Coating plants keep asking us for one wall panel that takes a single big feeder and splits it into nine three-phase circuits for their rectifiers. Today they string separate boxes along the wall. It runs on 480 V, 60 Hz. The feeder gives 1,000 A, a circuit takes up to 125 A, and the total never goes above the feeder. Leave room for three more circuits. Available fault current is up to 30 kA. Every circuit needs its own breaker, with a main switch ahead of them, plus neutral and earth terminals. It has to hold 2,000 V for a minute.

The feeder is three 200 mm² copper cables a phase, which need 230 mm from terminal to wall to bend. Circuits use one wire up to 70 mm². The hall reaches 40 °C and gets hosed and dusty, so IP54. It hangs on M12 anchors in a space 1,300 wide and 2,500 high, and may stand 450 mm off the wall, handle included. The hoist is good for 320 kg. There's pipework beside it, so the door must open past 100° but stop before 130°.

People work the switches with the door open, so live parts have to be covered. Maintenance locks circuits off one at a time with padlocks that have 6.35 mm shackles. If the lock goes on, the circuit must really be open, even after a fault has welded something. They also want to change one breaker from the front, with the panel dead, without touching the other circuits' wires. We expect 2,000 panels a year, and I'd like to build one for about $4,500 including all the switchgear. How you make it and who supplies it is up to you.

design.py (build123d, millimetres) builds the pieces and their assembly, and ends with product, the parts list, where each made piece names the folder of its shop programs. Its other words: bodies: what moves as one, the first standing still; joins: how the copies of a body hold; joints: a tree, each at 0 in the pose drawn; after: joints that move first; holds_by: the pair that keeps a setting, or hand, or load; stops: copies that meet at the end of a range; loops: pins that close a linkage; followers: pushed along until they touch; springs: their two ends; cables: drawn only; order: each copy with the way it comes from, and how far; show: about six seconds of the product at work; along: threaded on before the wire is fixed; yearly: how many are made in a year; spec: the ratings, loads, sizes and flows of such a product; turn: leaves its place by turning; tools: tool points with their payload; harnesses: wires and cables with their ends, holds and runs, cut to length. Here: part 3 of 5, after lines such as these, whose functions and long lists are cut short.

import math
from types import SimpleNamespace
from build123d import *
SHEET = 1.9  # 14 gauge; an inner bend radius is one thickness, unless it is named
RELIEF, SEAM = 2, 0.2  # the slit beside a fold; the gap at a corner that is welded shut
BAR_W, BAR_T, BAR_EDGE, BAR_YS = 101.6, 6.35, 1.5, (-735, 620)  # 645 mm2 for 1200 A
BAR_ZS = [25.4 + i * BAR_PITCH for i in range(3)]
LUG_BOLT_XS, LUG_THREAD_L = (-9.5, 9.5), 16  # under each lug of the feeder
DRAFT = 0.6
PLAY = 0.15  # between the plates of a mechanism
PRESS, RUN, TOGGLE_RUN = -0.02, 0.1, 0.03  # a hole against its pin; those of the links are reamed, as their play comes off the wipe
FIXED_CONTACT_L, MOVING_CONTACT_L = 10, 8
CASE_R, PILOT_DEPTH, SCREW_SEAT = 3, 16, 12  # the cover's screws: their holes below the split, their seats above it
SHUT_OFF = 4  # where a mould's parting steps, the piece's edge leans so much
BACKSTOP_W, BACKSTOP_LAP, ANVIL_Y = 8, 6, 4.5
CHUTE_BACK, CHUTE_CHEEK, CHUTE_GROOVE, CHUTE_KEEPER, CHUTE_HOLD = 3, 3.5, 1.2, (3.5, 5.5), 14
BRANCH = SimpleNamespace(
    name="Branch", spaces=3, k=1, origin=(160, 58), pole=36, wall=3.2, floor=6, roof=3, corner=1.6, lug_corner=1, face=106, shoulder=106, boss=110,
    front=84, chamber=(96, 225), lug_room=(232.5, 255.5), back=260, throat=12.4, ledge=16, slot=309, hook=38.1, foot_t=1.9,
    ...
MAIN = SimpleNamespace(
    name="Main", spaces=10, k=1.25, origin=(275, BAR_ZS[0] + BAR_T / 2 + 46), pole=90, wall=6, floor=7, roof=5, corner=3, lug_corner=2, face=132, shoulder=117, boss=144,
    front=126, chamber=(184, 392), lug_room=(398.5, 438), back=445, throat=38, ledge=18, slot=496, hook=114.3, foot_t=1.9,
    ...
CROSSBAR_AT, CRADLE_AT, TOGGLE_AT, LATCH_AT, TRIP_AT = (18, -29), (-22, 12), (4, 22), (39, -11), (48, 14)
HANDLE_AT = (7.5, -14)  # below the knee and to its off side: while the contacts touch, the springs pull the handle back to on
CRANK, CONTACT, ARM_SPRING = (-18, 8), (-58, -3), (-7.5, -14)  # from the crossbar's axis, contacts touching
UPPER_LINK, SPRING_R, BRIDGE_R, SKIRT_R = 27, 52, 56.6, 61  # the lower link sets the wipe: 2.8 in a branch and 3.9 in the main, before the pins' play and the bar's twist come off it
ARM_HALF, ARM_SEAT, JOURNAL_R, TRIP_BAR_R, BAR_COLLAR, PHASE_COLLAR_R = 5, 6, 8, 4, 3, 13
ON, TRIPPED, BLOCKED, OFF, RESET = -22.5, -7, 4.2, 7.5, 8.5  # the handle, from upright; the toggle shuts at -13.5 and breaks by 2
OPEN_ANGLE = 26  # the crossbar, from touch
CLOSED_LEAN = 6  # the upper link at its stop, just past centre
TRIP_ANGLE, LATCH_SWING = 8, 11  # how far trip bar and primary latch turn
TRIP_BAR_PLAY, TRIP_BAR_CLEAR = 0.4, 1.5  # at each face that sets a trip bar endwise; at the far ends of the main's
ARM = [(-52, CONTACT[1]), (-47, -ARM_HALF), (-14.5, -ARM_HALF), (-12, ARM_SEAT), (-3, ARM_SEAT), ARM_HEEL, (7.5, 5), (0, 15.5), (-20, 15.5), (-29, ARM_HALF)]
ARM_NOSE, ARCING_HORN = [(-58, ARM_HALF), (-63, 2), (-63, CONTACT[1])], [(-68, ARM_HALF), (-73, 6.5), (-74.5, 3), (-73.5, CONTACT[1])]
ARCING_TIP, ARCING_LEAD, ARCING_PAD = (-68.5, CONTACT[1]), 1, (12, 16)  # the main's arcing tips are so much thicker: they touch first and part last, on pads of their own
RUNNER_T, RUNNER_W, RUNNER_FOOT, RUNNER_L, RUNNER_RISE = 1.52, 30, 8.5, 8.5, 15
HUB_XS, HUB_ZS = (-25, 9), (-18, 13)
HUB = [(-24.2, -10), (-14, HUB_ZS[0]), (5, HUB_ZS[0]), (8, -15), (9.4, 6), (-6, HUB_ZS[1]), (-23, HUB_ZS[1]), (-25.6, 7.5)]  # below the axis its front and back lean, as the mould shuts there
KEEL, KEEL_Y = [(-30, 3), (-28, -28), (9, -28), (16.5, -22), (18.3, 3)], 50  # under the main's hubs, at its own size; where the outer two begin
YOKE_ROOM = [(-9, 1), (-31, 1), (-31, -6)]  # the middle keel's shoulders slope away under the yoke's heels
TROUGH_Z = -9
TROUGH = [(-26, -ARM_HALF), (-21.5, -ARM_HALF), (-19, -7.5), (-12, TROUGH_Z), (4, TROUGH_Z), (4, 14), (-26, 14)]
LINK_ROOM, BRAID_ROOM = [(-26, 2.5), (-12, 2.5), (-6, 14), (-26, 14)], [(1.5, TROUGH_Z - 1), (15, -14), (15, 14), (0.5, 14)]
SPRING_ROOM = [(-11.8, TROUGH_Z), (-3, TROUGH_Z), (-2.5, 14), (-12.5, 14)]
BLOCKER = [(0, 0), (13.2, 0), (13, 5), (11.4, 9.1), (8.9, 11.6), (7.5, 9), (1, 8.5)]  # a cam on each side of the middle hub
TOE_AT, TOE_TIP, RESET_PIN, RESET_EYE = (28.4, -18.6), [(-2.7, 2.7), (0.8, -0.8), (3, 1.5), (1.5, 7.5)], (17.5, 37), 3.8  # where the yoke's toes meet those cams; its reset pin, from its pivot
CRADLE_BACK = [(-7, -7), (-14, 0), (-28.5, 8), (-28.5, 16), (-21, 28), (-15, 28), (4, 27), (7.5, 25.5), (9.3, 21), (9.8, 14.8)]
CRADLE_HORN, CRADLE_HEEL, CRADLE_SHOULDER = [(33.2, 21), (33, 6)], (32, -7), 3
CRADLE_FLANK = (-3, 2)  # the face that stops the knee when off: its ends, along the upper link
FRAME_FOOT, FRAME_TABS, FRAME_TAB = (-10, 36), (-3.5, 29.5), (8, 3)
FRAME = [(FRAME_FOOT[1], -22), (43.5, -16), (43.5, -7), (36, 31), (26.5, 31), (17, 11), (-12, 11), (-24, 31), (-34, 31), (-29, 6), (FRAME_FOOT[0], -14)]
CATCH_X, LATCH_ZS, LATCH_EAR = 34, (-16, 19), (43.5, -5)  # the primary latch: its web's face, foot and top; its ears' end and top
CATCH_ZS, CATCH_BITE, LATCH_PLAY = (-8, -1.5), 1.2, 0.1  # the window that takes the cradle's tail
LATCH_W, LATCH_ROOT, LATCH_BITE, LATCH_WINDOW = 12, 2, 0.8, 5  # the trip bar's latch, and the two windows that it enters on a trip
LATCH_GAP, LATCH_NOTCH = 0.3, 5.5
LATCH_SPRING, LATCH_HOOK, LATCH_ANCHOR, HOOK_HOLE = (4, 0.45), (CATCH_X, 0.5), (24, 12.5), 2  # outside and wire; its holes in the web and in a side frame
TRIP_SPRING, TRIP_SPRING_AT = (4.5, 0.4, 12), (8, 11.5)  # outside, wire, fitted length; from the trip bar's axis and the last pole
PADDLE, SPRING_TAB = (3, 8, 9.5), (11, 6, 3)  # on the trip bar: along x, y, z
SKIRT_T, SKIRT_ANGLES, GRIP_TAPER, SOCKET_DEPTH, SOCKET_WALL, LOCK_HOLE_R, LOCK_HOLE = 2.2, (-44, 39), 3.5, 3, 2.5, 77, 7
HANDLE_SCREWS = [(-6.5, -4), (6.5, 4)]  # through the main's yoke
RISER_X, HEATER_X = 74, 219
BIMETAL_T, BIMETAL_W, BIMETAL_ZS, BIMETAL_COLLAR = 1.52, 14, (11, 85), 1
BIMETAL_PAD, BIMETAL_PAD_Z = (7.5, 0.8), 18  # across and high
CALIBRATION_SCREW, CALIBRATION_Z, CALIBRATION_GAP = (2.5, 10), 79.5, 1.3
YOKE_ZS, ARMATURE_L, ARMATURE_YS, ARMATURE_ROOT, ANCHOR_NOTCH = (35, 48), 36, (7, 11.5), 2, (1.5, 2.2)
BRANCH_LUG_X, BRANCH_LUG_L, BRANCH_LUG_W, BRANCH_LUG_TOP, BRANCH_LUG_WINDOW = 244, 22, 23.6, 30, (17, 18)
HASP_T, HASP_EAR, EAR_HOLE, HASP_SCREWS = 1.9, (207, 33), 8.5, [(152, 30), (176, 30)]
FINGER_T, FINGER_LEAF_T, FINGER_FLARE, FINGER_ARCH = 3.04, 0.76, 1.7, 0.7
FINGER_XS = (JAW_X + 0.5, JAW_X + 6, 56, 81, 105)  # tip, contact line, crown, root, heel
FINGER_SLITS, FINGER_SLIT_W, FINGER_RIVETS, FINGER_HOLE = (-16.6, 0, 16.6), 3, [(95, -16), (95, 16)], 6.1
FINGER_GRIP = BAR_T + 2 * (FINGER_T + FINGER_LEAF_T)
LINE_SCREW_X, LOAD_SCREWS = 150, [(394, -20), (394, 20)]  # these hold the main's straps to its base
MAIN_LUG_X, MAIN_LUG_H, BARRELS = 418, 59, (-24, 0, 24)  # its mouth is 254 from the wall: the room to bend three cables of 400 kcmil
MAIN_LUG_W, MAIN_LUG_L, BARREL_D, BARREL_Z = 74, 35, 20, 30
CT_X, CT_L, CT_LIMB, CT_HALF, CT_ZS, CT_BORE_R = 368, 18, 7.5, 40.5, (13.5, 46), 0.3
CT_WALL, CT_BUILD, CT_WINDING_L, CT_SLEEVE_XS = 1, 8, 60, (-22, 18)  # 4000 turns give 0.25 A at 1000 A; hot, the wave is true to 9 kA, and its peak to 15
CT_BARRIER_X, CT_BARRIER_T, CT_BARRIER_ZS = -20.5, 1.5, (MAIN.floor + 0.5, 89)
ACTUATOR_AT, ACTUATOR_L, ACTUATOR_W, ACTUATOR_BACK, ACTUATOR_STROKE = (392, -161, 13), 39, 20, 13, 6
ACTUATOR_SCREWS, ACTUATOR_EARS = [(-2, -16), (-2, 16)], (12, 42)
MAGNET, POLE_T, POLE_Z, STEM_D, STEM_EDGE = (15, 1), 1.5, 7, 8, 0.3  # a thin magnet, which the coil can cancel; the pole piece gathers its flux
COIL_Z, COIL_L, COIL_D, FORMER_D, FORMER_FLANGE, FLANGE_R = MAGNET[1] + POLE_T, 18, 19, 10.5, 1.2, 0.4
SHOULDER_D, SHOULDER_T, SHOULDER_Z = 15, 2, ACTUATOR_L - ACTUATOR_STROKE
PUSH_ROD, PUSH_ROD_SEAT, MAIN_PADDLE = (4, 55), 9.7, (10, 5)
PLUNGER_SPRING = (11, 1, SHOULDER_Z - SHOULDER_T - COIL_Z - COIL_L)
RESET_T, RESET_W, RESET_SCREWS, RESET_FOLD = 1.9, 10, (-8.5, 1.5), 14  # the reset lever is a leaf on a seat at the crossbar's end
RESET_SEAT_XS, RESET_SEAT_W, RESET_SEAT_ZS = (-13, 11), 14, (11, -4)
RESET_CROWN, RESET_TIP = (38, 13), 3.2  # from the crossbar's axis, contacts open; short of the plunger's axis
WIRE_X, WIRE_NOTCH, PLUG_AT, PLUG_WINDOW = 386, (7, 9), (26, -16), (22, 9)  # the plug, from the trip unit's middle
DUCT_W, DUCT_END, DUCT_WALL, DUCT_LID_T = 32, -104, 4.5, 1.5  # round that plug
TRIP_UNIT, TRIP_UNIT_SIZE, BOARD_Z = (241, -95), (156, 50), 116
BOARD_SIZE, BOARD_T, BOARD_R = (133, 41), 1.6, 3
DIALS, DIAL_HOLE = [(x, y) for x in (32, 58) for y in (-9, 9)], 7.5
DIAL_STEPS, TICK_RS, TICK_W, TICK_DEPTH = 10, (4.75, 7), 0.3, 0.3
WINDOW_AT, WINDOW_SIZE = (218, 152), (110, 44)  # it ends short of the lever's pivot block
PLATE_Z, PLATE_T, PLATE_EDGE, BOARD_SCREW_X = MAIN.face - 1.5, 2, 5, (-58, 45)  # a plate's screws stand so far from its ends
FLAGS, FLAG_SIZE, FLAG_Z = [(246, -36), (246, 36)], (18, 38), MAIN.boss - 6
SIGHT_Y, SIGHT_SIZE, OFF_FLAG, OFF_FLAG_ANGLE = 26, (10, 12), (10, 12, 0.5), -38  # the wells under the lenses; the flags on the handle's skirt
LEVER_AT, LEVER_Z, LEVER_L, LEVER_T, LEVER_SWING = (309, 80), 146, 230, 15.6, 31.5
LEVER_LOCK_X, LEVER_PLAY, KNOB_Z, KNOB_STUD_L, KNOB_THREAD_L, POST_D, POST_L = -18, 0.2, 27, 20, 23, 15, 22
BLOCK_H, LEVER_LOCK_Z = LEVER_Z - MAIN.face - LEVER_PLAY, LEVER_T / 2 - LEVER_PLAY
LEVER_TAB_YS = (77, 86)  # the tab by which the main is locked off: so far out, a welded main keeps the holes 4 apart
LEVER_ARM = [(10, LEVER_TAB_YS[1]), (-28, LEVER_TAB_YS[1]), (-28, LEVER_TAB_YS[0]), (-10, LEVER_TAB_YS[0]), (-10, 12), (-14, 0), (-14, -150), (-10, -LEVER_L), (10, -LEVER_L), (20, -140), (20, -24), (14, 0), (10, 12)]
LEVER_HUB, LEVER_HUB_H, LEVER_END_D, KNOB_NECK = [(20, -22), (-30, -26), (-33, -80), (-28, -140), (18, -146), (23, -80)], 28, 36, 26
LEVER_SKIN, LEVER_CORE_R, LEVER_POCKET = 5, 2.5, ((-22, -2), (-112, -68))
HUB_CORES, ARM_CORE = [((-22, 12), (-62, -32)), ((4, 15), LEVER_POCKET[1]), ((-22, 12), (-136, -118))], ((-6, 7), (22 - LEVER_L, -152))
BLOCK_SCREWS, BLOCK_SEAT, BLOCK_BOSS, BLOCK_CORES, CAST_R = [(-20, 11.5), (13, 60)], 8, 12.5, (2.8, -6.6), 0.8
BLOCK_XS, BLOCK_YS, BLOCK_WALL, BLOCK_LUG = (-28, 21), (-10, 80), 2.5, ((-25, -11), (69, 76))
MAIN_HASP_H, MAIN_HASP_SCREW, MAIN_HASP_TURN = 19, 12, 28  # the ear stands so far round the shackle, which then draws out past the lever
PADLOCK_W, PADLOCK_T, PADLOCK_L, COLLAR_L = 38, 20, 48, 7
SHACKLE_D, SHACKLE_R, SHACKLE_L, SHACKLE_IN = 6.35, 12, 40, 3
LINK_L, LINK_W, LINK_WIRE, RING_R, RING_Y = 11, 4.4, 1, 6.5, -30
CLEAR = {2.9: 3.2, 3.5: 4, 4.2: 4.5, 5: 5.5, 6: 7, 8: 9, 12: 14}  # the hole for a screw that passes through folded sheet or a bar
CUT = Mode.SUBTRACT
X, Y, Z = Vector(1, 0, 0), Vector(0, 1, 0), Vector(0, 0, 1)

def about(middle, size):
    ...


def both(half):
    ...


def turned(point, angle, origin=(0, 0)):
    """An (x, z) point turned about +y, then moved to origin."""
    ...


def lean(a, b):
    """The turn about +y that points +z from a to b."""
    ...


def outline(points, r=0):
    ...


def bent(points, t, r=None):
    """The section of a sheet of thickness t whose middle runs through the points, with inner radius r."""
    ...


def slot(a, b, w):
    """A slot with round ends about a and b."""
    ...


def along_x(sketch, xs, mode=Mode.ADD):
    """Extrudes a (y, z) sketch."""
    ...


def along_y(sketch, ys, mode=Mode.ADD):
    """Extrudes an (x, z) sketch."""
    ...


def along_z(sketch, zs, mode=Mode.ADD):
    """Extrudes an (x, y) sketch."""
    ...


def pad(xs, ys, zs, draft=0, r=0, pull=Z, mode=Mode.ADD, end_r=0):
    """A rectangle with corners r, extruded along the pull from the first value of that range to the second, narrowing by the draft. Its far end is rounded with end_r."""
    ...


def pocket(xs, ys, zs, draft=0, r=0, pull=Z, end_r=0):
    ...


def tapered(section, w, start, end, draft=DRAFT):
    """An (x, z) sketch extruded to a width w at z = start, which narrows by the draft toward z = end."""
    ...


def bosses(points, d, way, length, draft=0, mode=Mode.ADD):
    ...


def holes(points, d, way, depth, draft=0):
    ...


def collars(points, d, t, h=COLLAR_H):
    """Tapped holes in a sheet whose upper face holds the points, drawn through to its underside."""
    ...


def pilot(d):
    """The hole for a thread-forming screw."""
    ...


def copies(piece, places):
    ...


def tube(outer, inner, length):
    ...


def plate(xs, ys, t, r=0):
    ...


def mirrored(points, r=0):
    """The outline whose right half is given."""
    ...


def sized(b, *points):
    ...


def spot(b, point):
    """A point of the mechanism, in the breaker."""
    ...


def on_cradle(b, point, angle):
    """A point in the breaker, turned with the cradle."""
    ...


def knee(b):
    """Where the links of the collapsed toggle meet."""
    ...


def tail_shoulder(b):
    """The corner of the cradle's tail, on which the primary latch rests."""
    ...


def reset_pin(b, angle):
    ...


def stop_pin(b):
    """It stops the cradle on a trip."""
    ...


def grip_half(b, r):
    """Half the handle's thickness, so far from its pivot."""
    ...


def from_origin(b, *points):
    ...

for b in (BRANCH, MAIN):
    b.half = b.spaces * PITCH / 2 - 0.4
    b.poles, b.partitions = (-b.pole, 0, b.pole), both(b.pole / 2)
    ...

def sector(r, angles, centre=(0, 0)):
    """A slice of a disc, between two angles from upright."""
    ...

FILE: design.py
def finger_plate(t, z, tip):
    """Four arched fingers on a heel, in sheet whose middle lies z from the bar's."""
    *_, crown, root, heel = FINGER_XS
    with BuildPart() as part:
        along_y(bent([*tip, (crown, z + FINGER_ARCH), (root, z), (heel, z)], t, 4), about(0, MAIN.strap[0]))
        for y in FINGER_SLITS:
            along_z(slot((0, y), (root + 2, y), FINGER_SLIT_W), (0, 2 * z), CUT)
        holes([(x, y, 0) for x, y in FINGER_RIVETS], FINGER_HOLE, Z, 2 * z)
    return part.part


def make_main_jaw():
    """One of a pair, bent closer than the bar is thick."""
    z = (BAR_T + FINGER_T) / 2
    return finger_plate(FINGER_T, z, [(FINGER_XS[0], z + FINGER_FLARE), (FINGER_XS[1], z)])


def make_main_jaw_spring():
    """A steel leaf on the back of each finger."""
    z = (FINGER_GRIP - FINGER_LEAF_T) / 2
    return finger_plate(FINGER_LEAF_T, z, [(FINGER_XS[1] + 1, z + 0.1)])


def fixed_contact(b):
    return plate(about(0, FIXED_CONTACT_L * b.k), both(b.blades[-1] + 5), b.tip, 1)


def moving_contact(b, lead=0):
    return plate(about(0, MOVING_CONTACT_L * b.k), about(0, b.blade_t), b.tip + lead, 1)


def contact_arm(b, nose=ARM_NOSE):
    """About the crossbar's axis, contacts touching. Its tail arches over the spring, so that a fault can throw the contact 14 open (the main's 10) before the crossbar moves."""
    x, z = sized(b, CRANK)[0]
    with BuildPart() as part:
        along_y(outline(sized(b, *ARM, *nose), 0.8), about(0, b.blade_t))
        holes([(x, -b.blade_t, z)], b.pin + RUN, Y, 2 * b.blade_t)
    return part.part


def make_main_arcing_arm():
    """The middle arm of each pole. It parts last, and its horn leads the arc into the chute."""
    return contact_arm(MAIN, ARCING_HORN)


def make_main_arcing_contact():
    """Tungsten bears the arc."""
    return moving_contact(MAIN, ARCING_LEAD)


def make_main_fixed_arcing_contact():
    return plate(about(0, ARCING_PAD[0]), about(0, ARCING_PAD[1]), MAIN.tip, 1)


def make_main_arc_runner():
    """It takes the arc's foot from the fixed arcing contact, whose edge is x = 0, under the first plate."""
    t = RUNNER_T
    fold = (-RUNNER_FOOT, t / 2)
    with BuildPart() as part:
        along_y(bent([(-SEAM, t / 2), fold, turned((-RUNNER_L, 0), RUNNER_RISE, fold)], t), about(0, RUNNER_W))
    return part.part


def make_branch_load_strap():
    """Its upright part is the one turn of the magnetic trip. It is the heater too: 6.5 W at 125 A bring the bimetal's foot 33 K above the lug, and 135% of that current 60 K."""
    b = BRANCH
    w, t = b.strap
    x, low, high = HEATER_X + t / 2, b.strap_z + t / 2, b.load_z + t / 2
    with BuildPart() as part:
        along_y(bent([(b.load_x, low), (x, low), (x, high), (BRANCH_LUG_X + BRANCH_LUG_L / 2, high)], t), about(0, w))
        holes([(b.cross, 0, b.load_z)], b.peg, Z, t)
    return part.part


def make_main_load_strap():
    b = MAIN
    w, t = b.strap
    with BuildPart() as part:
        pad((b.load_x, b.lug_room[1] - 1), about(0, w), (0, t))
        holes([(x, y, 0) for x, y in LOAD_SCREWS], CLEAR[5], Z, t)
        holes([(MAIN_LUG_X + x, 0, 0) for x in LUG_BOLT_XS], CLEAR[8], Z, t)
    return part.part


def make_branch_lug():
    """A collar round the strap, for one wire to 70 mm2. Its room fits it on four sides, and takes the screw's torque and the wire's pull. The strap's underside is z = 0."""
    b, (w, h) = BRANCH, BRANCH_LUG_WINDOW
    with BuildPart() as part:
        pad(about(0, BRANCH_LUG_L), about(0, BRANCH_LUG_W), (b.lug_z - b.load_z, BRANCH_LUG_TOP), r=2, pull=X)
        pocket(about(0, BRANCH_LUG_L), about(0, w), (0, h), r=0.5, pull=X)
        holes([(0, 0, h)], b.lug_screw[0], Z, BRANCH_LUG_TOP - h)
    return part.part


def make_main_lug():
    """For three cables to 200 mm2; it is bolted on from below."""
    with BuildPart() as part:
        along_y(mirrored([(MAIN_LUG_L / 2, 0), (MAIN_LUG_L / 2, MAIN_LUG_H)], 1.5), about(0, MAIN_LUG_W))
        holes([(MAIN_LUG_L / 2, y, BARREL_Z) for y in BARRELS], BARREL_D, -X, MAIN_LUG_L)
        holes([(0, y, MAIN_LUG_H) for y in BARRELS], MAIN.lug_screw[0], -Z, MAIN_LUG_H - BARREL_Z)
        holes([(x, 0, 0) for x in LUG_BOLT_XS], 8, Z, LUG_THREAD_L)
    return part.part


def chute_block(b):
    """An arc chute's outside. The mould shuts along its leaning top and foot; chamfers clear the chamber's round corners."""
    xs, zs = (b.chute_end, b.chamber[0] + 1), (b.floor, b.split)
    with BuildPart() as part:
        pad(xs, both(b.chute_half), zs, DRAFT, pull=X)
        pad(xs, both(b.pole), zs, SHUT_OFF, pull=X, mode=Mode.INTERSECT)
        chamfer(part.edges().filter_by_position(Axis.X, 0, b.chute_end - 1).filter_by_position(Axis.Z, 0, b.split - 1), 0.8 * b.corner)
    return part.part


def arc_chute(b):
    """Two grooved cheeks and a vented back. It stands astride the line strap and holds it down; the plates slide into its grooves."""
    back, inner = b.chamber[0] + 1, b.chute_half - CHUTE_CHEEK
    wall = back + CHUTE_BACK
    with BuildPart() as part:
        add(chute_block(b))
        pocket((b.chute_end, wall), both(inner), (0, b.face), DRAFT, pull=X)
        pocket((wall, back), about(0, b.strap[0] + 1), (0, b.strap_z + b.strap[1]), DRAFT, pull=X)
        if b is BRANCH:  # two anvils reach into the strap's loop, under the contact
            for y in both(ANVIL_Y):
                pad((wall, b.contact_x + FIXED_CONTACT_L / 2), about(y, b.wall), (b.strap_z + b.strap[1], b.contact_z - b.strap[1] + RUN), DRAFT, pull=X)
        for z in b.plate_zs:
            pocket((wall, b.chute_end), both(inner + CHUTE_GROOVE + RUN), (z, z + b.plate_t + 2 * RUN), -DRAFT, pull=X)
            pocket((wall, back), both(inner - 3), (z + 3.5, z + 6), 3, pull=X)
    return part.part


def arc_plate(b):
    """The arm swings in its notch, and the vee draws the arc in."""
    back, front, half, notch = b.chamber[0] + 1 + CHUTE_BACK, b.chute_end, b.chute_half - CHUTE_CHEEK + CHUTE_GROOVE, b.blades[-1] + b.blade_t / 2 + 2
    root, mouth = b.contact_x - (12 if b.arcing else 9) * b.k, half + (front - back) * math.tan(math.radians(DRAFT))
    side = [(root, notch), (front, notch), (front, mouth), (back, half)]
    with BuildPart() as part:
        along_z(outline([((back + root) / 2, 0), *side, *[(x, -y) for x, y in reversed(side)]], b.plate_t / 2), (0, b.plate_t))
    return part.part


# ---------------------------------------------------------------- breakers: mechanism
def journal(r, ys):
    """A round bar along y, moulded with the parting on its axis: its ends have draft."""
    with BuildPart() as part:
        for z in both(r + 1):
            pad(both(r + 1), ys, (0, z), DRAFT)
        bosses([(0, ys[0] - 1, 0)], 2 * r, Y, ys[1] - ys[0] + 2, mode=Mode.INTERSECT)
    return part.part


def crossbar_hub(b):
    with BuildPart() as part:
        for z in HUB_ZS:
            pad([b.k * x for x in HUB_XS], both(b.hub), (0, 2 * z), DRAFT)
        along_y(outline(sized(b, *HUB), 1.5), both(b.hub + 1), Mode.INTERSECT)
    return part.part


def keels(b):
    """The main's troughs cut its bar through on the axis: a keel under each hub carries the poles' torque past them, and backs the hub's cheeks."""
    end, depth = b.pole + b.hub, min(z for _, z in KEEL)
    spans = [(-end, -KEEL_Y), both(b.lever_half), (KEEL_Y, end)] if b is MAIN else []
    return [Pos(0, sum(ys) / 2, 0) * tapered(outline(KEEL, 1.5), ys[1] - ys[0], 0, depth - 1) for ys in spans]


def blocker(b):
    """While the contacts touch, its two ends stand under the yoke's toes: a welded breaker can't be put to off, nor locked there."""
    return tapered(outline(sized(b, *BLOCKER)), 2 * b.lever_half, 0, b.k * HUB_ZS[1])

def crossbar_moulding(b):
    """About its axis, contacts touching. Each arm lies in a trough, where its spring holds it on the front sill."""
    k, end = b.k, b.pole + b.room / 2 - 1
    start, collar = -end if b is BRANCH else ACTUATOR_AT[1], (b.pole + b.wall) / 2 + 0.9
    collar_ys = (collar, collar + BAR_COLLAR if b is BRANCH else b.pole - b.hub + 1)  # the main's run on into the outer hubs
    room = lambda points, w: tapered(outline(sized(b, *points)), w, k * min(z for _, z in points), k * points[-1][1], -DRAFT)
    with BuildPart() as part:
        if b is MAIN:
            add(keels(b))
            along_y(outline(YOKE_ROOM), both(b.frame_y), CUT)
        add(journal(k * JOURNAL_R, (start, end)))
        if b is MAIN:  # a collar bears on the outer partition, and a seat carries the reset lever
            add(journal(k * JOURNAL_R + BAR_COLLAR, (-end, BAR_COLLAR - end)))
            for z in RESET_SEAT_ZS:
                pad(RESET_SEAT_XS, about(start, RESET_SEAT_W), (0, z), DRAFT)
            holes([(x, start, RESET_SEAT_ZS[0]) for x in RESET_SCREWS], pilot(2.9), -Z, 8.6)
        for s in (-1, 1):  # collars cover the slots in the partitions, and lengthen the creepage from pole to pole
            add(journal(k * PHASE_COLLAR_R, sorted(s * y for y in collar_ys)))
        add(copies(crossbar_hub(b), [Pos(0, y, 0) for y in b.poles]))
        add(blocker(b))
        add(copies(room(TROUGH, b.blade_t + 0.3), [Pos(0, y + dy, 0) for y in b.poles for dy in b.blades]), mode=CUT)
        add(copies(room(BRAID_ROOM, 2 * b.blades[-1] + b.braid + 0.3), [Pos(0, y, 0) for y in b.poles]), mode=CUT)
        add(copies(room(SPRING_ROOM, b.contact_spring[0] + 0.6), [Pos(0, y + dy, 0) for y in b.poles for dy in b.blades]), mode=CUT)
        add(room(LINK_ROOM, 2 * b.lower_y + b.sheet + (2 * PLAY if b is BRANCH else b.blade_t)), mode=CUT)
        holes([(k * ARM_SPRING[0], y + dy, k * ARM_SPRING[1]) for y in b.poles for dy in b.blades], b.contact_spring[0] + 0.3, Z, k * (TROUGH_Z - ARM_SPRING[1]), -DRAFT)
    return part.part


def crossbar(b):
    x, z = sized(b, CRANK)[0]
    with BuildPart() as part:
        add(crossbar_moulding(b))
        holes([(x, -b.half, z)], b.pin + PRESS, Y, 2 * b.half)
    return part.part


def link(b, length, eye, lower_hole, upper_hole):
    """From its lower eye at the origin up to its upper eye."""
    with BuildPart() as part:
        with BuildSketch(Plane.XZ):
            SlotCenterPoint((0, b.k * length / 2), (0, 0), 2 * eye)
            Circle(lower_hole / 2, mode=CUT)
            with Locations((0, b.k * length)):
                Circle(upper_hole / 2, mode=CUT)
        extrude(amount=b.sheet / 2, both=True)
    return part.part


def lower_link(b):
    return link(b, b.lower_link, b.eye, b.pin + TOGGLE_RUN, b.pin + TOGGLE_RUN)


def upper_link(b):
    return link(b, UPPER_LINK, b.toggle_eye, b.pin + PRESS, b.rivet[0] + TOGGLE_RUN)


def knee_pin(b):
    """The operating springs hook into its grooves."""
    length, (w, root) = b.knee_l, b.groove
    with BuildPart() as part:
        add(dowel(b.pin, length))
        add(copies(tube(2 * b.pin, root, w), [Pos(0, 0, (length - w) / 2 + y) for y in b.spring_ys]), mode=CUT)
    return part.part


def cradle(b):
    """The knee pin swings in its throat, from the flank when off to the nose, just past centre, when on. Its tail lies in the primary latch.
    On a trip its nose kicks the knee over, and its lift opens the contacts fully, wherever the handle is held. Pushed past off, the yoke's reset pin presses the horn down until the tail is under the latch again."""
    r, (x, z) = b.pin / 2, spot(b, (CATCH_X, CATCH_ZS[1]))
    tripped, off = on_cradle(b, reset_pin(b, TRIPPED), b.lift), reset_pin(b, OFF)
    horn = from_origin(b, turned((r, -r - 0.5), lean(tripped, off), tripped), turned((r, 1.5 * b.k), lean(tripped, off), off))
    catch = [tail_shoulder(b), (x, z - LATCH_PLAY), (x + b.k * CATCH_BITE, z - LATCH_PLAY)]
    nose = turned((0, -b.k * UPPER_LINK), CLOSED_LEAN, *sized(b, TOGGLE_AT))[0] - r
    flank = from_origin(b, *[turned((r, b.k * along), lean(knee(b), spot(b, TOGGLE_AT)), knee(b)) for along in CRADLE_FLANK])
    throat = flank[1][1]
    with BuildPart() as part:
        along_y(outline([*sized(b, *CRADLE_BACK), *horn, *sized(b, *CRADLE_HORN), *from_origin(b, *catch), *sized(b, CRADLE_HEEL),
                         *flank, (nose, throat), (nose, b.k * CRADLE_BACK[0][1])]), about(0, b.cradle_t))
        for level in (throat, horn[0][1]):
            fillet(part.edges().filter_by(Axis.Y).filter_by_position(Axis.Z, *about(level, RUN)), b.cradle_t / 2)
        for (x, z), d in zip(sized(b, CRADLE_AT, TOGGLE_AT), cradle_holes(b)):
            holes([(x, -b.cradle_t, z)], d, Y, 2 * b.cradle_t)
    return part.part


def cradle_holes(b):
    return [d + RUN for d in (b.pins["cradle pin"][0], b.rivet[0])]


def frame_pins(b):
    """Where the pins stand that are pressed into the side frames."""
    return {"yoke pin": [b.pivot], "cradle pin": [spot(b, CRADLE_AT)], "latch pin": [spot(b, LATCH_AT)], "frame pin": [stop_pin(b)]}


def side_frame(b):
    """It stands between base and cover, on two tabs that keep its foot off the chamber's round corner. Its jaw reaches under the crossbar, so that the toggle's force and the wipe lie within this plate."""
    k, foot, (tab_w, tab_l) = b.k, b.floor - b.origin[1], FRAME_TAB
    (x, z), seat = sized(b, CROSSBAR_AT)[0], 2 * (k * JOURNAL_R + RUN)
    with BuildPart() as part:
        along_y(outline([*[(k * end, foot + b.corner) for end in FRAME_FOOT], *sized(b, *FRAME)], 2), about(0, b.sheet))
        for tab in FRAME_TABS:
            pad(about(k * tab, tab_w), about(0, b.sheet), (foot - tab_l, foot + b.corner + 2))
        pocket((x, k * TRIP_AT[0]), both(b.sheet), about(z, seat))
        holes([(x, -b.sheet, z)], seat, Y, 2 * b.sheet)
        holes([(k * LATCH_ANCHOR[0], -b.sheet, k * LATCH_ANCHOR[1])], max(HOOK_HOLE, b.sheet + 0.5), Y, 2 * b.sheet)
        for name, points in frame_pins(b).items():
            holes([(x, -b.sheet, z) for x, z in from_origin(b, *points)], b.pins[name][0] + PRESS, Y, 2 * b.sheet)
    return part.part


def primary_latch(b):
    """The cradle's tail pushes up in its lower window, close beside its pin; so its top leans on the trip bar's latch with a sixth of that force."""
    k, t, (ear_x, ear_z), (foot, top) = b.k, b.latch_t, *sized(b, LATCH_EAR, LATCH_ZS)
    web, y, sill = (k * CATCH_X, k * CATCH_X + t), b.lever_half - t / 2, k * TRIP_AT[1] + t / 2 - LATCH_BITE
    with BuildPart() as part:
        along_z(bent([(ear_x, -y), (sum(web) / 2, -y), (sum(web) / 2, y), (ear_x, y)], t), (foot, ear_z))
        pad(web, both(b.hook_y + HOOK_HOLE + t / 2 - RUN), (foot, top), r=t, pull=X)
        pocket(web, about(0, b.cradle_t + 2 * t), [k * z for z in CATCH_ZS], r=t / 2, pull=X)
        for s in (-1, 1):  # the tail slides up the strip between these
            pocket(web, (s * (b.cradle_t + 0.6) / 2, s * (k * LATCH_W / 2 + 1)), (sill - k * LATCH_WINDOW, sill), r=t / 2, pull=X)
        holes([(web[0], b.hook_y, k * LATCH_HOOK[1])], HOOK_HOLE, X, t)
        holes([(k * LATCH_AT[0], -b.frame_y, k * LATCH_AT[1])], b.pins["latch pin"][0] + RUN, Y, 2 * b.frame_y)
    return part.part


def handle_yoke(b):
    """Upright about its pivot. Each leg has a toe over the crossbar's cam, and an arm for the reset pin."""
    k, t, w, bridge = b.k, b.sheet, b.eye + 0.5, b.bridge_half
    y, top, fold = b.lever_half - t / 2, k * BRIDGE_R + t / 2, k * BRIDGE_R - 2 * t
    toe = turned([k * (a - c) for a, c in zip(TOE_AT, HANDLE_AT)], -BLOCKED)
    (x, z), eye = sized(b, RESET_PIN)[0], k * RESET_EYE
    leg = [(-bridge, fold), (-bridge, z), (-w, w), (-w, -w), (w, -w), *[turned(corner, -BLOCKED, toe) for corner in sized(b, *TOE_TIP)], (w + t, w), (w, w + t),
           (w, z - eye - t), (w + t, z - eye), (x, z - eye), (x, z + eye), (bridge + t, z + eye), (bridge, z + eye + t), (bridge, fold)]
    with BuildPart() as part:
        along_x(bent([(-y, fold), (-y, top), (y, top), (y, fold)], t), both(bridge))
        for side in both(y):
            along_y(outline(leg), about(side, t))
            bosses([(x, side - t / 2, z)], 2 * eye, Y, t)
        holes([(0, -b.frame_y, 0)], b.pin + RUN, Y, 2 * b.frame_y)
        holes([(0, -b.frame_y, k * SPRING_R), (x, -b.frame_y, z)], b.pin + PRESS, Y, 2 * b.frame_y)
        if b is MAIN:
            holes([(*screw, k * BRIDGE_R) for screw in HANDLE_SCREWS], CLEAR[3.5], Z, t)
    return part.part


def handle(b):
    """Upright about its pivot. The skirt keeps the cover's slot shut; the main's carries two flags, which come under the lenses at off."""
    k, (wide, top) = b.k, b.grip
    half, seat, root = b.skirt_half, k * BRIDGE_R + b.sheet, k * (SKIRT_R - SKIRT_T / 2)
    with BuildPart() as part:
        along_y(sector(k * SKIRT_R, SKIRT_ANGLES), both(half))
        along_y(sector(k * (SKIRT_R - SKIRT_T), both(60)), both(half), CUT)
        pad(both(b.bridge_half + SOCKET_WALL), both(half + 1), (k * SKIRT_R, seat - SOCKET_DEPTH), 3)
        along_y(sector(k * SKIRT_R, both(60)), both(half + 1), Mode.INTERSECT)
        pad(both(top), both(half), (k * SKIRT_R, 0), DRAFT, mode=Mode.INTERSECT)
        add(tapered(mirrored([(grip_half(b, z), z) for z in (root, top)]), wide, root, top))
        if b is BRANCH:
            holes([(0, -wide, LOCK_HOLE_R)], LOCK_HOLE, Y, 2 * wide)  # in line with the hasp's cheek when off
        else:
            bosses([(0, 0, top)], POST_D, Z, POST_L, DRAFT)  # the lever takes it by this post
            holes([(0, 0, seat)], POST_D - 8, Z, top + POST_L - seat - 8, 1.5)
            holes([(*screw, seat) for screw in HANDLE_SCREWS], pilot(3.5), Z, 11.3)
            with Locations(*off_flags()):
                Box(3 * OFF_FLAG[0], OFF_FLAG[1] + 1, SKIRT_T, align=(Align.CENTER, Align.CENTER, Align.MIN), mode=CUT)
        fillet(part.edges().group_by(Axis.Z)[-1], 1.5 if b is BRANCH else 5)
        pocket(both(b.bridge_half + (PRESS if b is BRANCH else RUN)), both(b.lever_half), (seat - SOCKET_DEPTH, seat))
    return part.part


def off_flags():
    """Their places on the main's handle."""
    return [Rot(0, OFF_FLAG_ANGLE, 0) * Pos(0, y, MAIN.k * SKIRT_R - OFF_FLAG[2]) for y in both(SIGHT_Y)]


def make_main_off_flag():
    return plate(about(0, OFF_FLAG[0]), about(0, OFF_FLAG[1]), OFF_FLAG[2], 1)


def latch(b):
    """About the trip bar's axis."""
    with BuildPart() as part:
        pad((-b.latch_l, LATCH_ROOT), about(0, b.k * LATCH_W), about(0, b.latch_t), r=b.latch_t / 2)
        pocket(about(-b.latch_l, 2 * b.k * LATCH_NOTCH), about(0, b.cradle_t + 2.4), about(0, b.latch_t), r=b.latch_t / 2)
    return part.part


def trip_bar_moulding(b):
    """About its axis. A bimetal, an armature or the main's actuator turns it, or the button; its latch drops, and frees the primary latch."""
    k, r, end, (tab_l, tab_w, tab_t) = b.k, b.k * TRIP_BAR_R, b.pole + b.room / 2 - (TRIP_BAR_PLAY if b is BRANCH else TRIP_BAR_CLEAR), SPRING_TAB
    start = -end if b is BRANCH else ACTUATOR_AT[1] - tab_w
    with BuildPart() as part:
        add(journal(r, (start, end)))
        pad((0, k * tab_l), about(b.trip_spring[1], tab_w), (tab_t / 2, -tab_t / 2), 3)
        bosses([(k * TRIP_SPRING_AT[0], b.trip_spring[1], tab_t / 2)], TRIP_SPRING[0] - 1.1, Z, 2, 3)
        pad((-k * tab_l, 0), about(b.button[1] + b.button_side * (tab_w / 2 - 0.5), tab_w), (tab_t / 2, -tab_t / 2), 3)
        if b is MAIN:  # a collar covers the outer partition's seat, the hub sets the bar between the middle two, and the actuator's rod strikes the paddle
            add(journal(r + BAR_COLLAR, (-end, BAR_COLLAR - end)))
            add(journal(r + 1.5, about(0, b.room - 2 * TRIP_BAR_PLAY)))
            pad((0, ACTUATOR_AT[0] + PUSH_ROD[0] - b.trip_x), about(ACTUATOR_AT[1], MAIN_PADDLE[0]), (0, MAIN_PADDLE[1]), 3)
        else:
            for y in b.poles:
                pad(about(0, PADDLE[0]), about(y, PADDLE[1]), (TRIP_BAR_R / 2, PADDLE[2]), 1)
    return part.part


def trip_bar_inserts(b):
    return [latch(b), *[Pos(0, y, 0) * make_branch_armature() for y in b.poles if b is BRANCH]]


def trip_bar(b):
    with BuildPart() as part:
        add(trip_bar_moulding(b))
        add(trip_bar_inserts(b), mode=CUT)
    return part.part


def make_branch_bimetal():
    """It lies along x, from the pad at its foot, which alone touches the heater, to the collar of its calibration screw at the origin.
    The 57 between them bend 0.03 a kelvin."""
    (d, h), x = BIMETAL_PAD, BIMETAL_PAD_Z - CALIBRATION_Z
    with BuildPart() as part:
        pad([z - CALIBRATION_Z for z in BIMETAL_ZS], about(0, BIMETAL_W), (-BIMETAL_T, 0), r=1)
        collars([(0, 0, 0)], CALIBRATION_SCREW[0], BIMETAL_T, BIMETAL_COLLAR)
        bosses([(x, 0, 0)], d, Z, h)
        holes([(x, 0, -BIMETAL_T)], d, Z, h)
    return part.part


def make_branch_magnet_yoke():
    t, (w, heater) = BRANCH.sheet, BRANCH.strap
    x, y = HEATER_X + heater + t / 2, w / 2 + 1.5 * t
    poles = turned((t / 2, -ARMATURE_L), -TRIP_ANGLE, spot(BRANCH, TRIP_AT))[0]
    with BuildPart() as part:
        along_z(bent([(poles, -y), (x, -y), (x, y), (poles, y)], t), YOKE_ZS)
    return part.part


def make_branch_armature():
    """It hangs in front of the yoke. The T-slot in its top keys it into the trip bar, and clears the latch."""
    (inner, outer), (depth, width), xs = ARMATURE_YS, ANCHOR_NOTCH, about(0, BRANCH.sheet)
    with BuildPart() as part:
        pad(xs, both(outer), (-ARMATURE_L, ARMATURE_ROOT))
        pocket(xs, both(inner), (0, ARMATURE_ROOT))
        pocket(xs, both(inner + depth), (-width, 0))
    return part.part


def make_branch_hasp():
    """A shackle through its cheek and the handle locks the breaker off. The padlock is parked in its ear."""
    t, (ear_x, ear_y) = HASP_T, HASP_EAR
    x, z = turned((0, LOCK_HOLE_R), OFF, (BRANCH.pivot[0], BRANCH.pivot[1] - BRANCH.boss))
    cheek = BRANCH.grip[0] / 2 + 1 + t / 2
    with BuildPart() as part:
        along_y(bent([(HASP_SCREWS[0][0] - 6, t / 2), (ear_x, t / 2), (ear_x, PADLOCK_T / 2 + 8)], t), about(ear_y - 0.5, 17))
        along_x(bent([(ear_y, t / 2), (cheek, t / 2), (cheek, z + 7)], t), about(x, 14))
        holes([(ear_x - t, ear_y, PADLOCK_T / 2)], EAR_HOLE, X, 2 * t)
        holes([(x, cheek - t, z)], LOCK_HOLE, Y, 2 * t)
        holes([(x, y, 0) for x, y in HASP_SCREWS], CLEAR[2.9], Z, t)
    return part.part


# ---------------------------------------------------------------- main breaker: trip unit and lever
def make_main_transformer_core():
    """A U under the load strap; the yoke closes it."""
    with BuildPart() as part:
        pad(about(0, CT_L), both(CT_HALF), CT_ZS)
        pocket(about(0, CT_L), both(CT_HALF - CT_LIMB), (CT_ZS[0] + CT_LIMB, CT_ZS[1]))
    return part.part


def make_main_transformer_yoke():
    return plate(about(0, CT_L), both(CT_HALF), CT_LIMB)


def round_yoke(build, r):
    """The section of the transformer's yoke, grown all round."""
    with BuildSketch() as sketch, Locations((0, CT_LIMB / 2)):
        RectangleRounded(CT_L + 2 * build, CT_LIMB + 2 * build, r)
    return sketch.sketch


def make_main_transformer_bobbin():
    wall, flange, middle = CT_WALL + 0.3, 1.5 * CT_WALL, CT_LIMB / 2
    end = CT_WINDING_L / 2 + flange
    with BuildPart() as part:
        along_y(round_yoke(wall, wall), both(end - flange / 2))
        for z in about(middle, CT_WINDING_L):
            add(copies(tapered(round_yoke(wall + CT_BUILD, CT_BUILD), flange, middle, z), [Pos(0, y, 0) for y in both(end - flange / 2)]))
        fillet([edge for face in part.faces() if abs(face.center().Y) < wall for edge in face.edges() if abs(edge.center().Y) > wall], FLANGE_R)
        for y in both(end):  # the bore widens toward both ends
            with BuildPart(mode=Mode.PRIVATE) as bore:
                pad(about(0, CT_L + 2 * RUN), about(0, CT_LIMB + 2 * RUN), (0, y), -DRAFT, CT_BORE_R)
            add(Pos(0, 0, middle) * Rot(90, 0, 0) * bore.part, mode=CUT)
    return part.part


def make_main_transformer_winding():
    wall = CT_WALL + 0.35
    with BuildPart() as part:
        along_y(round_yoke(CT_WALL + CT_BUILD, CT_WALL + CT_BUILD), about(0, CT_WINDING_L))
        along_y(round_yoke(wall, wall), about(0, CT_WINDING_L), CUT)
        chamfer([edge for face in part.faces().filter_by(Plane.XZ) for edge in face.inner_wires().edges()], FLANGE_R)
    return part.part


def make_main_transformer_sleeve():
    """It insulates the load strap from the core."""
    w, t = (size + 2 * RUN for size in MAIN.strap)
    with BuildPart() as part:
        pad(CT_SLEEVE_XS, about(0, w + 2 * CT_WALL), about(0, t + 2 * CT_WALL), r=CT_WALL, pull=X)
        pocket(CT_SLEEVE_XS, about(0, w), about(0, t), pull=X)
    return part.part


def make_main_transformer_barrier():
    """It stands on the sleeve, against the jambs and the cover's wall, and keeps the braids and the arc's gas off the winding and its leads."""
    xs, (w, t) = (CT_BARRIER_X, CT_BARRIER_X + CT_BARRIER_T), (size + 2 * (RUN + CT_WALL) for size in MAIN.strap)
    with BuildPart() as part:
        pad(xs, both(CT_HALF), [z - BAR_ZS[0] for z in CT_BARRIER_ZS], r=CASE_R, pull=X)
        pocket(xs, about(0, w), about(0, t), r=CT_WALL, pull=X)
    return part.part


def make_main_duct_lid():
    """It shuts the plug's duct off from the pole below, whose gas presses it on."""
    return plate(about(TRIP_UNIT[0] + PLUG_AT[0], DUCT_W - 0.6), (MAIN.bearings[0] - MAIN.wall / 2, DUCT_END + DUCT_WALL), DUCT_LID_T, 1)


def make_main_actuator_frame():
    """It closes the magnet's circuit, and stops the plunger's shoulder. Its notch guides the push rod."""
    t, back, half = SHEET / 2, ACTUATOR_BACK - SHEET / 2, ACTUATOR_W / 2
    with BuildPart() as part:
        along_y(bent([(-half, -t), (back, -t), (back, ACTUATOR_L + t), (-PUSH_ROD[0] / 2, ACTUATOR_L + t)], SHEET), both(half))
        pad(about(ACTUATOR_SCREWS[0][0], ACTUATOR_EARS[0]), about(0, ACTUATOR_EARS[1]), (-SHEET, 0), r=2)
        holes([(x, y, 0) for x, y in ACTUATOR_SCREWS], CLEAR[2.9], -Z, SHEET)
        along_z(slot((-half, 0), (0, 0), PUSH_ROD[0] + 0.6), (ACTUATOR_L, ACTUATOR_L + SHEET), CUT)
    return part.part


def make_main_coil_former():
    with BuildPart() as part:
        bosses([(0, 0, COIL_L)], FORMER_D, -Z, COIL_L, DRAFT)
        bosses([(0, 0, COIL_L)], ACTUATOR_W, -Z, FORMER_FLANGE, 3)
        fillet(part.edges(Select.NEW).filter_by(GeomType.CIRCLE), FLANGE_R)
        holes([(0, 0, 0)], STEM_D + RUN, Z, COIL_L, -DRAFT)
    return part.part


def make_main_actuator_coil():
    with BuildPart() as part:
        add(tube(COIL_D, FORMER_D + 0.05, COIL_L - FORMER_FLANGE))
        chamfer(part.faces().sort_by(Axis.Z)[-1].inner_wires().edges(), FLANGE_R)
    return part.part


def make_main_pole_piece():
    with BuildPart() as part:
        bosses([(0, 0, MAGNET[1])], MAGNET[0], Z, POLE_T)
        bosses([(0, 0, COIL_Z)], STEM_D, Z, POLE_Z - COIL_Z)
        chamfer(part.edges().sort_by(Axis.Z)[-1], STEM_EDGE)
    return part.part


def make_main_plunger():
    """The pole piece holds it with some 37 N against the 24 N of its spring, until a pulse in the coil weakens the field. It then turns the trip bar with 1.3 N m; the latch asks 0.4 greased, and 1 dry."""
    r, foot, neck, rod, seat = STEM_D / 2, POLE_Z, SHOULDER_Z - SHOULDER_T, (PUSH_ROD[0] + PRESS) / 2, SHOULDER_Z - PUSH_ROD_SEAT - 1
    with BuildPart() as part:
        with BuildSketch(Plane.XZ):
            Polygon((0, foot), (r, foot), (r, neck), (SHOULDER_D / 2, neck), (SHOULDER_D / 2, SHOULDER_Z), (rod, SHOULDER_Z), (rod, seat), (0, seat - 0.6 * rod), align=None)
        revolve(axis=Axis.Z)
        chamfer(part.edges().sort_by(Axis.Z)[0], STEM_EDGE)
    return part.part


def make_main_reset_lever():
    """About the crossbar's axis, contacts touching. As they open, it presses the plunger back onto its pole piece, and gives by a millimetre more."""
    t, (bar_x, bar_z) = RESET_T, spot(MAIN, CROSSBAR_AT)
    z, tip = RESET_SEAT_ZS[0] + t / 2, (ACTUATOR_AT[0] - RESET_TIP - bar_x, ACTUATOR_AT[2] + SHOULDER_Z + t / 2 - bar_z)
    with BuildPart() as part:
        along_y(bent([(RESET_SEAT_XS[0], z), (RESET_FOLD, z), turned(RESET_CROWN, -OPEN_ANGLE), turned(tip, -OPEN_ANGLE)], t, 4 * t), about(0, RESET_W))
        holes([(x, 0, RESET_SEAT_ZS[0]) for x in RESET_SCREWS], CLEAR[2.9], Z, t)
    return part.part


def make_main_plunger_spring():
    return coil_spring(*PLUNGER_SPRING)


def make_main_trip_board():
    with BuildPart() as part:
        pad(about(0, BOARD_SIZE[0]), about(0, BOARD_SIZE[1]), (0, BOARD_T), r=BOARD_R)
        holes([(x, 0, 0) for x in BOARD_SCREW_X], CLEAR[2.9], Z, BOARD_T)
    return part.part


def make_main_setting_switch():
    top = PLATE_Z + PLATE_T - BOARD_Z - BOARD_T
    with BuildPart() as part:
        pad(about(0, 7.3), about(0, 7.1), (0, 3))
        bosses([(0, 0, 3)], 6, Z, top - 3)
        pocket(both(3), both(0.5), (top - 1.5, top))
    return part.part


def face_plate(size):
    with BuildPart() as part:
        pad(about(0, size[0]), about(0, size[1]), (0, PLATE_T), r=2)
        holes([(x, 0, 0) for x in both(size[0] / 2 - PLATE_EDGE)], CLEAR[2.9], Z, PLATE_T)
    return part.part


def trip_unit_plate():
    with BuildPart() as part:
        add(face_plate(TRIP_UNIT_SIZE))
        holes([(x, y, 0) for x, y in DIALS], DIAL_HOLE, Z, PLATE_T)
    return part.part


def make_main_trip_unit_face():
    """A tick is engraved for each step of the four setting switches."""
    with BuildPart() as part:
        add(trip_unit_plate())
        with BuildSketch(Plane.XY.offset(PLATE_T)), Locations(*DIALS), PolarLocations(sum(TICK_RS) / 2, DIAL_STEPS):
            Rectangle(TICK_RS[1] - TICK_RS[0], TICK_W)
        extrude(amount=-TICK_DEPTH, mode=CUT)
    return part.part


def make_main_card_window():
    return face_plate(WINDOW_SIZE)


def make_main_flag_lens():
    return plate(about(0, FLAG_SIZE[0] - 0.2), about(0, FLAG_SIZE[1] - 0.2), PLATE_T, 3)


def pivot_block_casting():
    h, wall = BLOCK_H, BLOCK_WALL
    with BuildPart() as hollow:
        with BuildSketch() as plan:
            with Locations((sum(BLOCK_XS) / 2, sum(BLOCK_YS) / 2)):
                Rectangle(*[high - low - 2 * wall for low, high in (BLOCK_XS, BLOCK_YS)])
            for (x, y), (dx, dy) in zip(((0, 0), *BLOCK_SCREWS), ((0, -1), (-1, 0), (1, 0))):  # each boss runs into the nearest wall
                add(slot((x, y), (x + dx * BLOCK_BOSS, y + dy * BLOCK_BOSS), BLOCK_BOSS), mode=CUT)
            fillet(plan.vertices(), 1.75 * CAST_R)
        extrude(amount=h - wall, taper=2)
        fillet(hollow.edges().group_by(Axis.Z)[-1], CAST_R)
    with BuildPart() as part:
        pad(BLOCK_XS, BLOCK_YS, (0, h), 1.5, 4)
        pad(*BLOCK_LUG, (h, h + LEVER_T), 1.5, 1)
        fillet(part.faces().filter_by(Plane.XY).sort_by(Axis.Z)[1].inner_wires().edges(), CAST_R / 2)
        add(hollow.part, mode=CUT)
        holes([(LEVER_LOCK_X, BLOCK_LUG[1][0], h + LEVER_T / 2)], LOCK_HOLE, Y, BLOCK_LUG[1][1] - BLOCK_LUG[1][0], -2.5)
        holes([(0, 0, h)], 6.2, -Z, h, 2)
        holes([(x, BLOCK_CORES[1], 0) for x in both(BLOCK_CORES[0])], 3, Z, 9, 2)
        holes([(x, y, BLOCK_SEAT) for x, y in BLOCK_SCREWS], 9, Z, h - BLOCK_SEAT, -2.5)
        fillet(part.edges(Select.LAST).group_by(Axis.Z)[0], CAST_R / 2)
        holes([(x, y, BLOCK_SEAT) for x, y in BLOCK_SCREWS], 5, -Z, BLOCK_SEAT, 2)
    return part.part


def make_main_pivot_block():
    """About the lever's pivot. A shackle through its lug and the tab on the lever's tail, across the tail's swing, locks the main off."""
    with BuildPart() as part:
        add(pivot_block_casting())
        holes([(0, 0, 0)], 8, Z, BLOCK_H)
    return part.part


def make_main_lever():
    """About its pivot, pointing to -y. The pocket under its hub takes the main's handle, at a third of its length."""
    with BuildPart() as part:
        extrude(outline(LEVER_HUB, 8), LEVER_HUB_H, taper=5)
        fillet(part.edges().group_by(Axis.Z)[-1], 4)
        extrude(outline(LEVER_ARM, 4), LEVER_T, taper=2)
        bosses([(0, -LEVER_L, 0)], LEVER_END_D, Z, LEVER_T, 2)
        bosses([(0, -LEVER_L, LEVER_T)], KNOB_NECK, Z, KNOB_Z - LEVER_T, 15)
        pocket(*LEVER_POCKET, (0, LEVER_HUB_H - LEVER_SKIN), 1, 6, end_r=LEVER_CORE_R)
        for core in HUB_CORES:
            pocket(*core, (0, LEVER_HUB_H - LEVER_SKIN), 2, 4, end_r=LEVER_CORE_R)
        pocket(*ARM_CORE, (0, LEVER_T - LEVER_SKIN), 2, 4, end_r=LEVER_CORE_R)
        holes([(0, 0, 0)], 10.2, Z, LEVER_T, -DRAFT)
        holes([(LEVER_LOCK_X, LEVER_TAB_YS[0], LEVER_LOCK_Z)], LOCK_HOLE, Y, LEVER_TAB_YS[1] - LEVER_TAB_YS[0])
        holes([(0, -LEVER_L, KNOB_Z)], 10, -Z, KNOB_THREAD_L)
    return part.part


def make_main_knob():
    with BuildPart() as part:
        with Locations((0, 0, 17.5)):
            Sphere(20)
        split(bisect_by=Plane.XY)
        bosses([(0, 0, 0)], 10, -Z, KNOB_STUD_L)
    return part.part


def make_shoulder_screw():
    """Its shoulder is z = 0."""
    top = LEVER_T + 2 * LEVER_PLAY
    with BuildPart() as part:
        bosses([(0, 0, 0)], 8, -Z, 13)
        bosses([(0, 0, 0)], 10, Z, top)
        bosses([(0, 0, top)], 16, Z, 7)
        extrude(hexagon(5, top + 7), -4, mode=CUT)
    return part.part


def make_main_hasp():
    """An ear at the origin, in which the main's padlock is parked."""
    t, z = HASP_T, MAIN_HASP_H
    with BuildPart() as part:
        along_y(bent([(18, t / 2), (0, t / 2), (0, z + 8)], t), both(8))
        holes([(-t, 0, z)], EAR_HOLE, X, 2 * t)
        holes([(MAIN_HASP_SCREW, 0, 0)], CLEAR[2.9], Z, t)
    return part.part


# ---------------------------------------------------------------- padlocks: about the crown of the shackle, hanging to -y
def make_padlock_shackle():
    r, end = SHACKLE_R, -SHACKLE_L - COLLAR_L - SHACKLE_IN
    with BuildPart() as part:
        with BuildLine() as path:
            Line((-r, end), (-r, -r))
            ThreePointArc((-r, -r), (0, 0), (r, -r))
            Line((r, -r), (r, end))
        with BuildSketch(Plane((-r, end, 0), z_dir=Y)):
            Circle(SHACKLE_D / 2)
        sweep(path=path.line)
    return part.part


def padlock_slice(start, length, depth, edge):
    with BuildPart() as part:
        with BuildSketch(Plane.XZ.offset(start)):
            RectangleRounded(PADLOCK_W, PADLOCK_T, 6)
        extrude(amount=length)
        fillet(part.edges().group_by(Axis.Y)[0], edge)
        holes([(x, -start, 0) for x in both(SHACKLE_R)], SHACKLE_D + 0.1, -Y, depth)
    return part.part


def make_padlock_cap():
    return padlock_slice(SHACKLE_L, COLLAR_L, COLLAR_L, 0.5)


def make_padlock_body():
    with BuildPart() as part:
        add(padlock_slice(SHACKLE_L + COLLAR_L, PADLOCK_L, SHACKLE_IN, 3))
        end = -SHACKLE_L - COLLAR_L - PADLOCK_L
        holes([(0, end, 0)], 12, Y, 1)
        pocket(both(4), (end, end + 8), both(1))  # keyway
    return part.part


def chain(points):
    step = LINK_L - 1.7 * LINK_WIRE
    path = Edge.make_spline([Vector(p) for p in points[1:]])
    joints = [path @ (i * step / path.length) for i in range(int(path.length / step) + 1)]
    with BuildPart() as part:
        with BuildSketch(Plane(points[0], z_dir=Z.cross(Vector(points[1]) - points[0]))):
            Circle(RING_R + LINK_WIRE / 2)
            Circle(RING_R - LINK_WIRE / 2, mode=CUT)
        extrude(amount=LINK_WIRE / 2, both=True)
        for i, (a, b) in enumerate(zip(joints, joints[1:])):
            level = Plane((a + b) / 2, b - a, (b - a).cross(Z).cross(b - a))
            with BuildSketch(Plane(level.location * Rot(45 * (-1) ** i if i else 0, 0, 0))):
                SlotOverall(LINK_L, LINK_W)
                SlotOverall(LINK_L - 2 * LINK_WIRE, LINK_W - 2 * LINK_WIRE, mode=CUT)
            extrude(amount=LINK_WIRE / 2, both=True)
    return part.part

def make_branch_chain():
    low = BRANCH.face - BRANCH.boss - PADLOCK_T / 2 + 2
    return chain([(-9, -2.5, 0), (-13.5, 2, 0), (-21, 4, -3), (-25, -5, low + 2), (-24, -16, low), (-22, -28, low), (-22, -45, low), (-22, -75, low), (-18, -136, low)])


def make_main_chain():
    return chain([(1, 0, 0), (1 + RING_R, 0, 0), (14, -10, -6), (23, -39, -13), (42, -79, -12), (60, -103, -9.5), (87, -131, -9.5), (122, -172, -9.5)])


# ---------------------------------------------------------------- standard parts
def hexagon(across_flats, z=0):
    with BuildSketch(Plane.XY.offset(z)) as sketch:
        RegularPolygon(across_flats / 2, 6, major_radius=False)
    return sketch.sketch


def pan_screw(d, length, point=True):
    head, h, r = (0.95 if point or d < 6 else 1) * d, (0.83 if point else 0.75) * d, d / 2
    tip = [(0.1 * d, -length), (r, 0.8 * d - length)] if point else [(r, -length)]
    with BuildPart() as part:
        with BuildSketch(Plane.XZ):
            Polygon((0, -length), *tip, (r, 0), (head, 0), (head, 0.55 * h), (0.64 * head, h), (0, h), align=None)
        revolve(axis=Axis.Z)
        with BuildSketch(Plane.XY.offset(h)):
            Rectangle(d, d / 5)
            Rectangle(d / 5, d)
        extrude(amount=-h / 2, mode=CUT)
    return part.part


def hex_bolt(length):
    """M8."""
    with BuildPart() as part:
        extrude(hexagon(13), 5.3)
        bosses([(0, 0, 0)], 8, -Z, length)
    return part.part


def disc(d, h):
    with BuildPart() as part:
        bosses([(0, 0, 0)], d, Z, h)
    return part.part


def clinch_stud(d, length):
    with BuildPart() as part:
        bosses([(0, 0, 0)], d, Z, length)
        chamfer(part.edges().sort_by(Axis.Z)[-1], 0.6)
    return part.part


def nut(d, across_flats, h):
    with BuildPart() as part:
        extrude(hexagon(across_flats), h)
        holes([(0, 0, 0)], d, Z, h)
    return part.part


def set_screw(d, length):
    with BuildPart() as part:
        bosses([(0, 0, 0)], d, -Z, length)
        extrude(hexagon(d / 2), -0.39 * d, mode=CUT)
    return part.part


def dowel(d, length):
    with BuildPart() as part:
        bosses([(0, 0, 0)], d, Z, length)
        chamfer(part.edges().filter_by(GeomType.CIRCLE), 0.1 * d)
    return part.part
